**Hand-over after the visit to the screening laboratory**

They need a clear, single-use 96-well microplate. Each plate is filled, sealed, shaken, spun, frozen and emptied, by hand or by robot. Samples get mixed up when written codes wipe off, so marking matters as much as the wells.

- **Volume and cost:** 2,000,000 a year, at a works cost of €0.60 or less.
- **Equipment fit (ANSI/SLAS):**
  - Base 127.76 × 85.48 mm and height 14.35 mm, each within 0.25 mm.
  - Medium flange, 6.10 mm high, with a ledge of at least 1.27 mm.
  - Upper body 122.5 to 124.5 × 80.5 to 82.3 mm, for lids.
  - Wells at 9 mm pitch, A1 centred 14.38 mm from the left and 11.24 mm from the back.
- **Samples:** 300 µl a well, shaken without spilling. A pipette tip must recover nearly all of it. A spun pellet must be visible from below. The plate isn't read optically.
- **Sealing:** heat-sealed film up to 0.1 mm thick, pressed on with 300 N. Each well must be sealed by itself.
- **Spinning:** 6,000 × g in a flat-floored bucket, with all wells at 300 µl.
- **Environment:** freezer at -86 °C, autoclave at 121 °C for 20 minutes; water, ethanol, bleach and DMSO.
- **Marking:** well coordinates and codes by laser, in characters at least 1.5 mm high, and notes in pencil. Nothing added for marking may touch a sample.
- **Handling:** a gloved user must be able to tell which way round the plate lies, by eye or by touch.
- **Stacking:** their robot sets plates down up to 0.8 mm off centre, and they must still seat. A plate must not press on the sealed wells below.
- **Mass:** 50 g or less empty, to keep the rotor load down.

**Design reasoning**

**What is fixed, and what loads it**

The standards settle the outside and the well grid. I'm left with the wells, the underside and the marking surface. The hardest load is the spin. I aim for 41 g of plate, and 96 × 0.3 g of water adds 28.8 g. At 6,000 × g that weighs 0.0698 kg × 9.81 × 6,000 = 4.1 kN. The sealer's 300 N is small beside it, but it asks for flatness rather than strength.

**Material**

Polystyrene is clearer, but it softens near 100 °C and fails the autoclave. Polycarbonate bears the heat, but DMSO attacks it. Heat-resistant cyclic olefins would do, at several times the resin price, and the €0.60 aim rules them out. I take clear medical polypropylene. It is hazier than polystyrene, which is acceptable because nobody reads this plate optically.

**Wells in a 9 mm grid**

A 7.0 mm mouth with a 0.7 mm wall leaves about 0.6 mm between neighbours at the deck. Depth has to supply the rest of the volume. The cone's apex lies 10.9 mm below the rim, and after rounding the well holds 350 µl to the brim. At 300 µl the surface stands 50 / 38.3 = 1.3 mm below the rim.

A flat bottom would leave liquid in its corner, so I use a cone that rises at 30°, with a 1 mm tip radius. A 45° cone drains better, but from the same apex it holds only about 318 µl. That puts the surface 0.5 mm below the rim, too close for shaking.

The 0.7 mm wall is ample in the spin. At the foot of the straight wall, 7.7 mm of water gives 0.45 MPa, and 0.45 × 3.34 / 0.7 = 2.1 MPa of hoop stress.

Each mouth gets its own rim, 0.4 mm above the 1.2 mm deck. The 96 rims offer the film 1,290 mm², so 300 N presses at 0.23 MPa. A flush deck would offer about 4,450 mm² and only 0.07 MPa, and its bond would run from well to well.

**An underside that can be spun and stacked**

A solid block between the wells would be stiff, but 123.4 × 81.4 × 14 mm less the wells is 107 cm³, or 96 g. It would also sink and cool slowly. I hang the wells from the deck and join them with ties along rows and columns, 1.2 mm thick at the root and 1.0 mm at the lower edge. These fill the necks between wells, where the mould would otherwise need thin steel blades.

Can the ties span the plate on their own? One column's strip carries 4,108 / 12 = 342 N over 74 mm, a bending moment of 342 × 74 / 8 = 3,160 N·mm. The T formed by one tie and 9 mm of deck has a section modulus of about 40 mm³, so the stress is 79 MPa. Polypropylene yields at about 33 MPa. Deeper ties would meet the plate below in a stack, so the bucket's floor has to help.

The ties therefore end in one plane, the sole, 1.6 mm above the base. I estimate that the well field dishes 0.44 mm under 300 N, so the sole's middle lands at about 1.1 kN, or 1,600 × g. The same bending sum gives 21 MPa there. Beyond that speed the floor takes a share.

A ring round each well's tip also reaches the sole. It is 4.5 mm across outside and leaves a 2.5 mm window for seeing the pellet.

At the edge of the field the ties run into an inner wall, 1.5 mm thick at its root, and the rows' ties run on through it to the end skirts. Sixteen webs, five on each long side and three on each end, lead from it to the skirt and foot.

The webs also make the stacking seat. Their toes end 0.6 mm above the base and stand on the skirt of the plate below, so plates stack at 13.4 mm intervals. The lower rims then reach 1.0 mm into the upper plate, and the sole at 1.6 mm clears them by 0.6 mm. With 0.1 mm film on the rims, 0.5 mm is left, against the 0.35 mm that I expect a plate to bow. Toes 1 mm above the base would grip the skirt more deeply, but would leave only 0.1 mm.

The foot's mouth and the webs' toes slope in at 44°, from 125.8 × 83.5 mm to 124.6 × 82.3 mm. Against a skirt top of 123.4 × 81.4 mm they catch a plate that is 1.0 mm off.

**A surface that takes marks**

A laser additive in the whole plate would touch the samples. Ink must survive ethanol and DMSO, and adds a step. A separate snap-in frame means handling two million more pieces and leaves a crevice. I choose a white border moulded onto the clear body, of the same resin with pigment and a laser additive, so that the two fuse.

The border is a ring 1.0 mm thick, 5.5 mm wide at the ends and 2.5 mm along the sides. It lies in a groove between deck and skirt, on a 0.8 mm clear bed that keeps the body in one piece by itself. About 1.4 mm of flat deck remains between the outer rims and the border, where the mould's steel can shut and keep white out of the wells.

For orientation I cut the skirt's corner beside H12 by 5 mm at 45°. The foot stays whole underneath, so nests still find four corners. A tab of the border lines the cut and shows white through the clear skirt, even in a stack.

**Moulding and assembly**

At two million a year both pieces are injection moulded. The body fills through a hot valve gate in the middle of the deck, between four rims, so no gate mark lies on the footprint. The gate must finish flush: a stub that is merely trimmed could stand above the rims and lift the film. Outer walls and wells have 1° of draft, ribs 0.5°, and the tool parts at the foot's lower edge.

The body then goes into a second tool, located at its cut corner, and the border is injected from above. Its two gates sit in 4 mm square seats, 0.3 mm deep, at opposite corners. After that come laser marking, flatness and leak checks, stacking and bagging. The plate contains no bought parts.

The trade-off is shrinkage. The border shrinks on a body that is already cold, and I estimate a bow of 0.17 mm at the rims and 0.35 mm at the foot, about half of that after relaxation. If that proves too much, a core-back tool would let both shots shrink together.

**Check against the brief**

The model still lacks two changes that are needed before release: a thicker wall where the skirt meets the flange, and a matt texture on the border for pencil.

- **Base, height, grid:** met in the nominal sizes, at 127.76 × 85.48 mm and 14.4 mm, with A1 at 14.38 and 11.24 mm. Moulded tolerance is to be tested.
- **Flange and upper body:** met, with the ledge measured over its fillets. The flange is 6.1 mm high and projects at least 1.8 mm, of which the fillets at its edges leave 1.0 mm flat. The skirt is 123.4 × 81.4 mm at the top and about 123.7 × 81.7 mm at the flange.
- **300 µl:** met, with 350 µl to the brim. Shaking, recovery and the view of the pellet are to be tested.
- **Sealing:** each well has its own rim. On the foot alone the field dishes by about 0.44 mm, so a hard platen needs a flat adapter under the sole. To be tested with one.
- **6,000 × g:** missed. The small fillet between skirt and flange probably passes yield locally over the webs. The margin is small, and a plate that cracks here can spill samples and unbalance the rotor. The wall there must be thickened before release until it stays below yield, which may leave sink marks on the ledge. To be worked out are the share of the 4.1 kN that the foot still carries once the sole is down, the stress this raises in the fillet, and the thickness that keeps it below 33 MPa. A spin test with full wells must follow.
- **Temperature and chemicals:** polypropylene resists the listed liquids. Flatness after the autoclave is to be tested, and so is handling at -86 °C, where the plastic is brittle.
- **Marking:** met for room, since the narrowest strip is 2.5 mm against 1.5 mm characters. The additive stays out of the wells. Pencil slides off smooth polypropylene, so the border's texture must be specified in the second tool. Mark quality is to be tested.
- **Orientation:** met, by the cut corner and white tab.
- **Stacking:** the catch is met, with 1.0 mm against 0.8 mm. Above the film 0.5 mm is left in the nominal sizes, only 0.15 mm more than the bow I estimate at the foot, so clearance over sealed wells is to be tested. The foot reaches just 0.6 mm down over the skirt below. Film must be trimmed close to the outer rims, or the inner wall and webs above will press on its edge. Only weight holds the stack.
- **Mass:** met. About 45.5 cm³ × 0.9 g/cm³ = 41 g.
- **Cost:** not costed. The commodity resin, thin walls and moulded-on border serve it. Resin, both shots, marking, checks, packing and the tools' share must still be added up against €0.60.

design.py (build123d, millimetres) builds the pieces and their assembly, and ends with product, the parts list, where each made piece names the folder of its shop programs. Its other words: bodies: what moves as one, the first standing still; joins: how the copies of a body hold; order: each copy with the way it comes from, and how far; carries: the load of its use; yearly: how many are made in a year; spec: the ratings, loads, sizes and flows of such a product.

FILE: design.py
"""96-well V-bottom microplate: a clear polypropylene body with a white, markable border shot into it."""
from math import radians, sqrt, tan

from build123d import *


WALL, EDGE_R = 1.2, 0.4
DRAFT, RIB_DRAFT = 1, 0.5

# Foot: ANSI/SLAS 1 footprint and ANSI/SLAS 3 medium flange, for nests, buckets and stackers
BASE_L, BASE_W, BASE_R = 127.76, 85.48, 3.2
FLANGE_H = 6.1

# Skirt, at its top: ANSI/SLAS 2 height, and the body that a standard lid goes over
HEIGHT = 14.4
SKIRT_L, SKIRT_W, SKIRT_R = 123.4, 81.4, 2
CORNER_CUT = 5  # beside H12

# Deck, and the inner wall that hangs from its edge and leads the ties' load into the webs
DECK_L, DECK_W, DECK_R = 110, 74, 1.5
INNER_L, INNER_W = 108.8, 72.8  # inside it
INNER_T, ROOT_R = 1.5, 1  # at its root, and the webs' blend into it

# Wells: ANSI/SLAS 4 grid, centred on the footprint
COLUMNS, ROWS, PITCH = 12, 8, 9
MOUTH_D, RIM_D = 7, 8.2
WELL_WALL = 0.7
RIM_H, RIM_DRAFT = 0.4, 5  # the rims are the highest faces, and take the sealing film
WELL_DEPTH = 10.9  # to the cone's apex, for 350 microlitres
CONE_SLOPE, SHOULDER_R, TIP_R = 30, 1.5, 1  # V bottom

# Underside: ties join the wells, and end in a ring round each tip, through which the pellet is seen
TIE_T = 1.2  # at the root
RING_D, WINDOW_D, RING_H = 4.5, 2.5, 3
SOLE_Z = 1.6  # rings and ties end in one plane, the sole, which settles on the bucket's floor in a spin

# Webs from the inner wall to skirt and foot
WEB_PITCH, SIDE_WEBS, END_WEBS = 22.5, 5, 3
WEB_T = 1.4  # at the root
STACK_DEPTH = 0.6  # the webs stand on the plate below, high enough to clear its film when bowed
LEAD_IN, LEAD_ANGLE = 0.2, 44  # the foot's mouth and the webs' toes slope in to the largest SBS top

# Border: the same resin with white pigment and a laser additive, kept away from the wells
BORDER_T, TAB_T = 1, 1.2
BED_T = 0.8  # the clear bed that it fuses to, which joins deck and skirt all round
SEAT = 4  # square gate seats beside A12 and H1
SEAT_DEPTH = 0.3

TOP_Z = HEIGHT - RIM_H
UNDER_Z = TOP_Z - WALL
BORDER_Z = TOP_Z - BORDER_T
BED_Z = BORDER_Z - BED_T
LEDGE_Z = FLANGE_H - WALL
GRID_L, GRID_W = (COLUMNS - 1) * PITCH, (ROWS - 1) * PITCH
LEAN, RIB_LEAN = tan(radians(DRAFT)), tan(radians(RIB_DRAFT))
SEAT_X, SEAT_Y = SKIRT_L / 2 - WALL - SEAT / 2, SKIRT_W / 2 - WALL - SEAT / 2
SEATS = [(SEAT_X, SEAT_Y), (-SEAT_X, -SEAT_Y)]


def skirt_outline(grow):
    """The skirt's top outline with its cut corner, grown all round."""
    x, y = SKIRT_L / 2 + grow, SKIRT_W / 2 + grow
    with BuildSketch() as outline:
        Rectangle(2 * x, 2 * y)
        chamfer(outline.vertices().sort_by_distance((x, -y, 0))[0], CORNER_CUT + grow * (2 - sqrt(2)))
        fillet(outline.vertices(), SKIRT_R + grow)
    return outline.sketch


def hollow(wall=WALL):
    """The room inside foot and skirt, up to the border's bed."""
    with BuildPart() as room:
        with BuildSketch():
            RectangleRounded(BASE_L - 2 * wall, BASE_W - 2 * wall, BASE_R - wall)
        extrude(amount=LEDGE_Z, taper=DRAFT)
        with BuildSketch(Plane.XY.offset(LEDGE_Z)):
            add(skirt_outline((BED_Z - LEDGE_Z) * LEAN - wall))
        extrude(amount=BED_Z - LEDGE_Z, taper=DRAFT)
        fillet(room.faces().filter_by(Plane.XY).sort_by(Axis.Z)[1].edges(), EDGE_R)
    return room.part


def well(grow=0, top=HEIGHT):
    """The bore of a well or, grown by the wall, its outside."""
    slope = tan(radians(CONE_SLOPE))
    apex = HEIGHT - WELL_DEPTH - grow * sqrt(1 + slope**2)
    mouth = MOUTH_D / 2 + grow - (HEIGHT - top) * LEAN
    shoulder = (mouth - (top - apex) * LEAN) / (1 - slope * LEAN)
    side = [(shoulder, apex + shoulder * slope), (mouth, top)]
    with BuildPart() as cup:
        with BuildSketch(Plane.XZ) as section:
            Polygon((0, apex), *side, *[(-r, z) for r, z in reversed(side)], align=None)
            fillet(section.vertices().group_by(Axis.Y)[1], SHOULDER_R + grow)
            fillet(section.vertices().sort_by(Axis.Y)[0], TIP_R + grow)
            split(bisect_by=Plane.YZ)
        revolve(axis=Axis.Z)
    return cup.part


def ties(grow=0):
    """Drafted ribs on the wells' centre lines: the columns' end in the inner wall, the rows' run on to the skirt."""
    height = UNDER_Z - SOLE_Z
    inset = height * RIB_LEAN
    with BuildPart() as grid:
        for length, width, counts in [(TIE_T, INNER_W + INNER_T, (COLUMNS, 1)), (SKIRT_L, TIE_T, (1, ROWS))]:
            x, y = length + 2 * grow, width + 2 * grow
            with Locations((0, 0, SOLE_Z + height / 2)), GridLocations(PITCH, PITCH, *counts):
                Wedge(x, height, y, inset, inset, x - inset, y - inset, rotation=(-90, 0, 0))
    return grid.part


def webs(grow=0):
    """The webs, blended into the block that holds the inner wall and all within it; grown all round."""
    with BuildPart() as web:
        with BuildSketch(Plane((0, 0, BED_Z), x_dir=(1, 0, 0), z_dir=(0, 0, -1))) as plan:
            wall = INNER_T + grow
            RectangleRounded(INNER_L + 2 * wall, INNER_W + 2 * wall, ROOT_R + wall)
            with GridLocations(WEB_PITCH, 0, SIDE_WEBS, 1):
                Rectangle(WEB_T + 2 * grow, BASE_W - WALL)
            fillet(plan.vertices(Select.LAST).group_by(lambda v: abs(v.Y))[0], ROOT_R - grow)
            with GridLocations(0, WEB_PITCH, 1, END_WEBS):
                Rectangle(BASE_L - WALL, WEB_T + 2 * grow)
            fillet(plan.vertices(Select.LAST).group_by(lambda v: abs(v.X))[0], ROOT_R - grow)
        extrude(amount=BED_Z, taper=RIB_DRAFT)
        add(hollow(), mode=Mode.INTERSECT)
    return web.part


def inlay():
    """The room that the border takes in the body."""
    cut_face = Plane(((SKIRT_L - CORNER_CUT) / 2, (CORNER_CUT - SKIRT_W) / 2, TOP_Z), z_dir=(1, -1, sqrt(2) * LEAN))
    with BuildPart() as room:
        # Tab that lines the cut corner, through the bed and down to the flange
        add(hollow())
        split(bisect_by=cut_face.offset(-WALL - TAB_T))
        split(bisect_by=Plane.XY.offset(FLANGE_H))
        extrude(room.faces().sort_by(Axis.Z)[-1], amount=BED_T)
        # Ring between skirt and deck
        with BuildSketch(Plane.XY.offset(TOP_Z), mode=Mode.PRIVATE) as top:
            add(skirt_outline(BORDER_T * LEAN - WALL))
        extrude(-top.sketch.face(), amount=BORDER_T, taper=DRAFT)
        with BuildSketch(Plane.XY.offset(BORDER_Z)):
            RectangleRounded(DECK_L, DECK_W, DECK_R)
        extrude(amount=BORDER_T, taper=DRAFT, mode=Mode.SUBTRACT)
    return room.part


def make_body():
    # One well with its standing ring and sealing rim; its bore, and the window under its tip
    with BuildPart() as cup:
        add(well(WELL_WALL, TOP_Z))
        with Locations((0, 0, SOLE_Z + RING_H / 2)):
            Cone(RING_D / 2, RING_D / 2 + RING_H * LEAN, RING_H)
        with Locations((0, 0, TOP_Z + RIM_H / 2)):
            Cone(RIM_D / 2, RIM_D / 2 - RIM_H * tan(radians(RIM_DRAFT)), RIM_H)
    with BuildPart() as bores:
        with Locations((0, 0, SOLE_Z + RING_H / 2)):
            Cone(WINDOW_D / 2, WINDOW_D / 2 - RING_H * LEAN, RING_H)
        add(well(WELL_WALL), mode=Mode.SUBTRACT)
        add(well())
    with BuildPart() as body:
        # Foot and skirt
        with BuildSketch():
            RectangleRounded(BASE_L, BASE_W, BASE_R)
        extrude(amount=FLANGE_H, taper=DRAFT)
        with BuildSketch(Plane.XY.offset(FLANGE_H)):
            add(skirt_outline((TOP_Z - FLANGE_H) * LEAN))
        extrude(amount=TOP_Z - FLANGE_H, taper=DRAFT)
        ledge, top = body.faces().filter_by(Plane.XY).sort_by(Axis.Z)[1:]
        fillet(ledge.edges() + top.edges(), EDGE_R)
        add(hollow(), mode=Mode.SUBTRACT)
        add(inlay(), mode=Mode.SUBTRACT)
        # Webs and inner wall
        add(webs())
        with BuildPart(mode=Mode.SUBTRACT) as field:
            spread = UNDER_Z * RIB_LEAN
            with BuildSketch():
                RectangleRounded(INNER_L + 2 * spread, INNER_W + 2 * spread, ROOT_R + spread)
            extrude(amount=UNDER_Z, taper=RIB_DRAFT)
            fillet(field.edges().group_by(Axis.Z)[-1], EDGE_R)
        # Stacking seat with its lead-in, and the ramp from it up to the sole
        with BuildPart(mode=Mode.SUBTRACT) as seat:
            land = WALL - LEAD_IN
            with BuildSketch():
                RectangleRounded(BASE_L - 2 * land, BASE_W - 2 * land, BASE_R - land)
            extrude(amount=STACK_DEPTH, taper=LEAD_ANGLE)
            fillet(seat.edges().group_by(Axis.Z)[-1], EDGE_R)
        with BuildSketch(Plane.XY.offset(STACK_DEPTH)):
            Rectangle(SKIRT_L - 2 * WALL, SKIRT_W - 2 * WALL)
        with BuildSketch(Plane.XY.offset(SOLE_Z)):
            Rectangle(INNER_L - ROOT_R, INNER_W - ROOT_R)
        loft(ruled=True, mode=Mode.SUBTRACT)
        # Ties and wells
        add(ties())
        with GridLocations(PITCH, PITCH, COLUMNS, ROWS):
            add(cup.part)
            add(bores.part, mode=Mode.SUBTRACT)
    return body.part


def make_border():
    with BuildPart() as border:
        add(inlay())
        # Gate seats, which run out at the skirt
        with BuildSketch(Plane.XY.offset(TOP_Z)):
            with Locations((SKIRT_L / 2, SKIRT_W / 2), (-SKIRT_L / 2, -SKIRT_W / 2)):
                Rectangle(2 * (SEAT + WALL), 2 * (SEAT + WALL))
        extrude(amount=-SEAT_DEPTH, mode=Mode.SUBTRACT)
    return border.part


if __name__ == "__main__":
    assembly = Compound(children=[
        Location((0, 0, 0)) * make_body(),  # Body-1
        Location((0, 0, 0)) * make_border(),  # Border-1
    ])

GRAMS = 41
WEIGHT = round(GRAMS * 0.00981, 2)
GRIP = {"grip": "Body-1", "at": [0, -SKIRT_W / 2, (FLANGE_H + TOP_Z) / 2]}
product = {
    "name": "96-well microplate",
    "yearly": 2000000,
    "pieces": {
        "Body": {"folder": "body", "material": "PP medical", "finish": "clear"},
        # The border's grade is PP with white pigment and a laser additive
        "Border": {"folder": "border", "material": "PP medical", "finish": "white plastic"},
    },
    "bodies": {"plate": ["Body-1", "Border-1"]},
    "joins": [["Border-1", "Body-1", "overmould"]],
    # The border is not put in as a solid: its melt is injected from above, in place
    "order": [{"put": ["Body-1"]}, {"put": ["Border-1"], "from": [0, 0, 1], "travel": 10}],
    "carries": [{"on": ["Body-1"], "newtons": 300}],  # a sealer's platen on the rims; its flat adapter backs the sole
    "spec": {
        "size": [BASE_L, BASE_W, HEIGHT],
        "grams": GRAMS,
        "mates": [["Body-1", "SBS plate"], ["Body-1", "SBS top"], ["Body-1", "wells 96"]],
        "wetted": ["Body-1"],
        "meets": ["water", "ethanol", "bleach", "DMSO", "autoclave"],
        "range_c": [-86, 121],
        "rcf": 6000,  # in a flat-floored bucket, with 300 microlitres a well
        "loads": [{"on": "Body-1", "newtons": 100, "way": [0, 0, -1], "at": [0, 0, TOP_Z]}],  # a thumb in mid-field
        "acts": [
            {"act": "lift", "mate": "bench", **GRIP, "from": 0, "to": 20, "by": ["weight"],
             "curve": [[0, 0], [0.2, WEIGHT], [20, WEIGHT]], "source": "worked"},
            {"act": "plate grip", "mate": "gripper", **GRIP, "from": 0, "to": 0.2, "by": ["skirt, backed by webs and deck"],
             "curve": [[0, 0], [0.1, 5], [0.2, 10]], "source": "usual values"},
            {"act": "plate in nest", "mate": "SBS nest", **GRIP, "from": 0, "to": 5, "by": ["the nest's spring on the flange"],
             "curve": [[0, 0], [1.5, 4], [2.5, 2], [4.8, 2], [5, 8]], "source": "usual values"},
            {"act": "pipette into a well", "mate": "tip 200", "hold": "Body-1", "at": [-GRID_L / 2, GRID_W / 2, HEIGHT],
             "from": 0, "to": 10, "by": ["nothing: the tip stops short of the bottom"],
             "curve": [[0, 0], [10, 0]], "source": "worked"},
            {"act": "plate lid", "mate": "SBS lid", "hold": "Body-1", "at": [0, 0, HEIGHT], "from": 0, "to": 6.5,
             "by": ["the lid's weight"], "curve": [[0, 0], [0.2, 0.2], [6.5, 0.2]], "source": "usual values"},
            {"act": "press on film", "mate": "sealing film", "hold": "Body-1", "at": [0, 0, HEIGHT], "from": 0, "to": 0.3,
             "by": ["adhesive", "rims, ties and webs"], "curve": [[0, 0], [0.3, 20]], "source": "usual values"},
            {"act": "seal peel", "mate": "sealing film", "hold": "Body-1", "at": [GRID_L / 2, -GRID_W / 2, HEIGHT],
             "from": 0, "to": DECK_L, "by": ["adhesive"],
             "curve": [[0, 0], [5, 15], [15, 10], [DECK_L - 5, 10], [DECK_L, 0]], "source": "usual values"},
        ],
    },
}
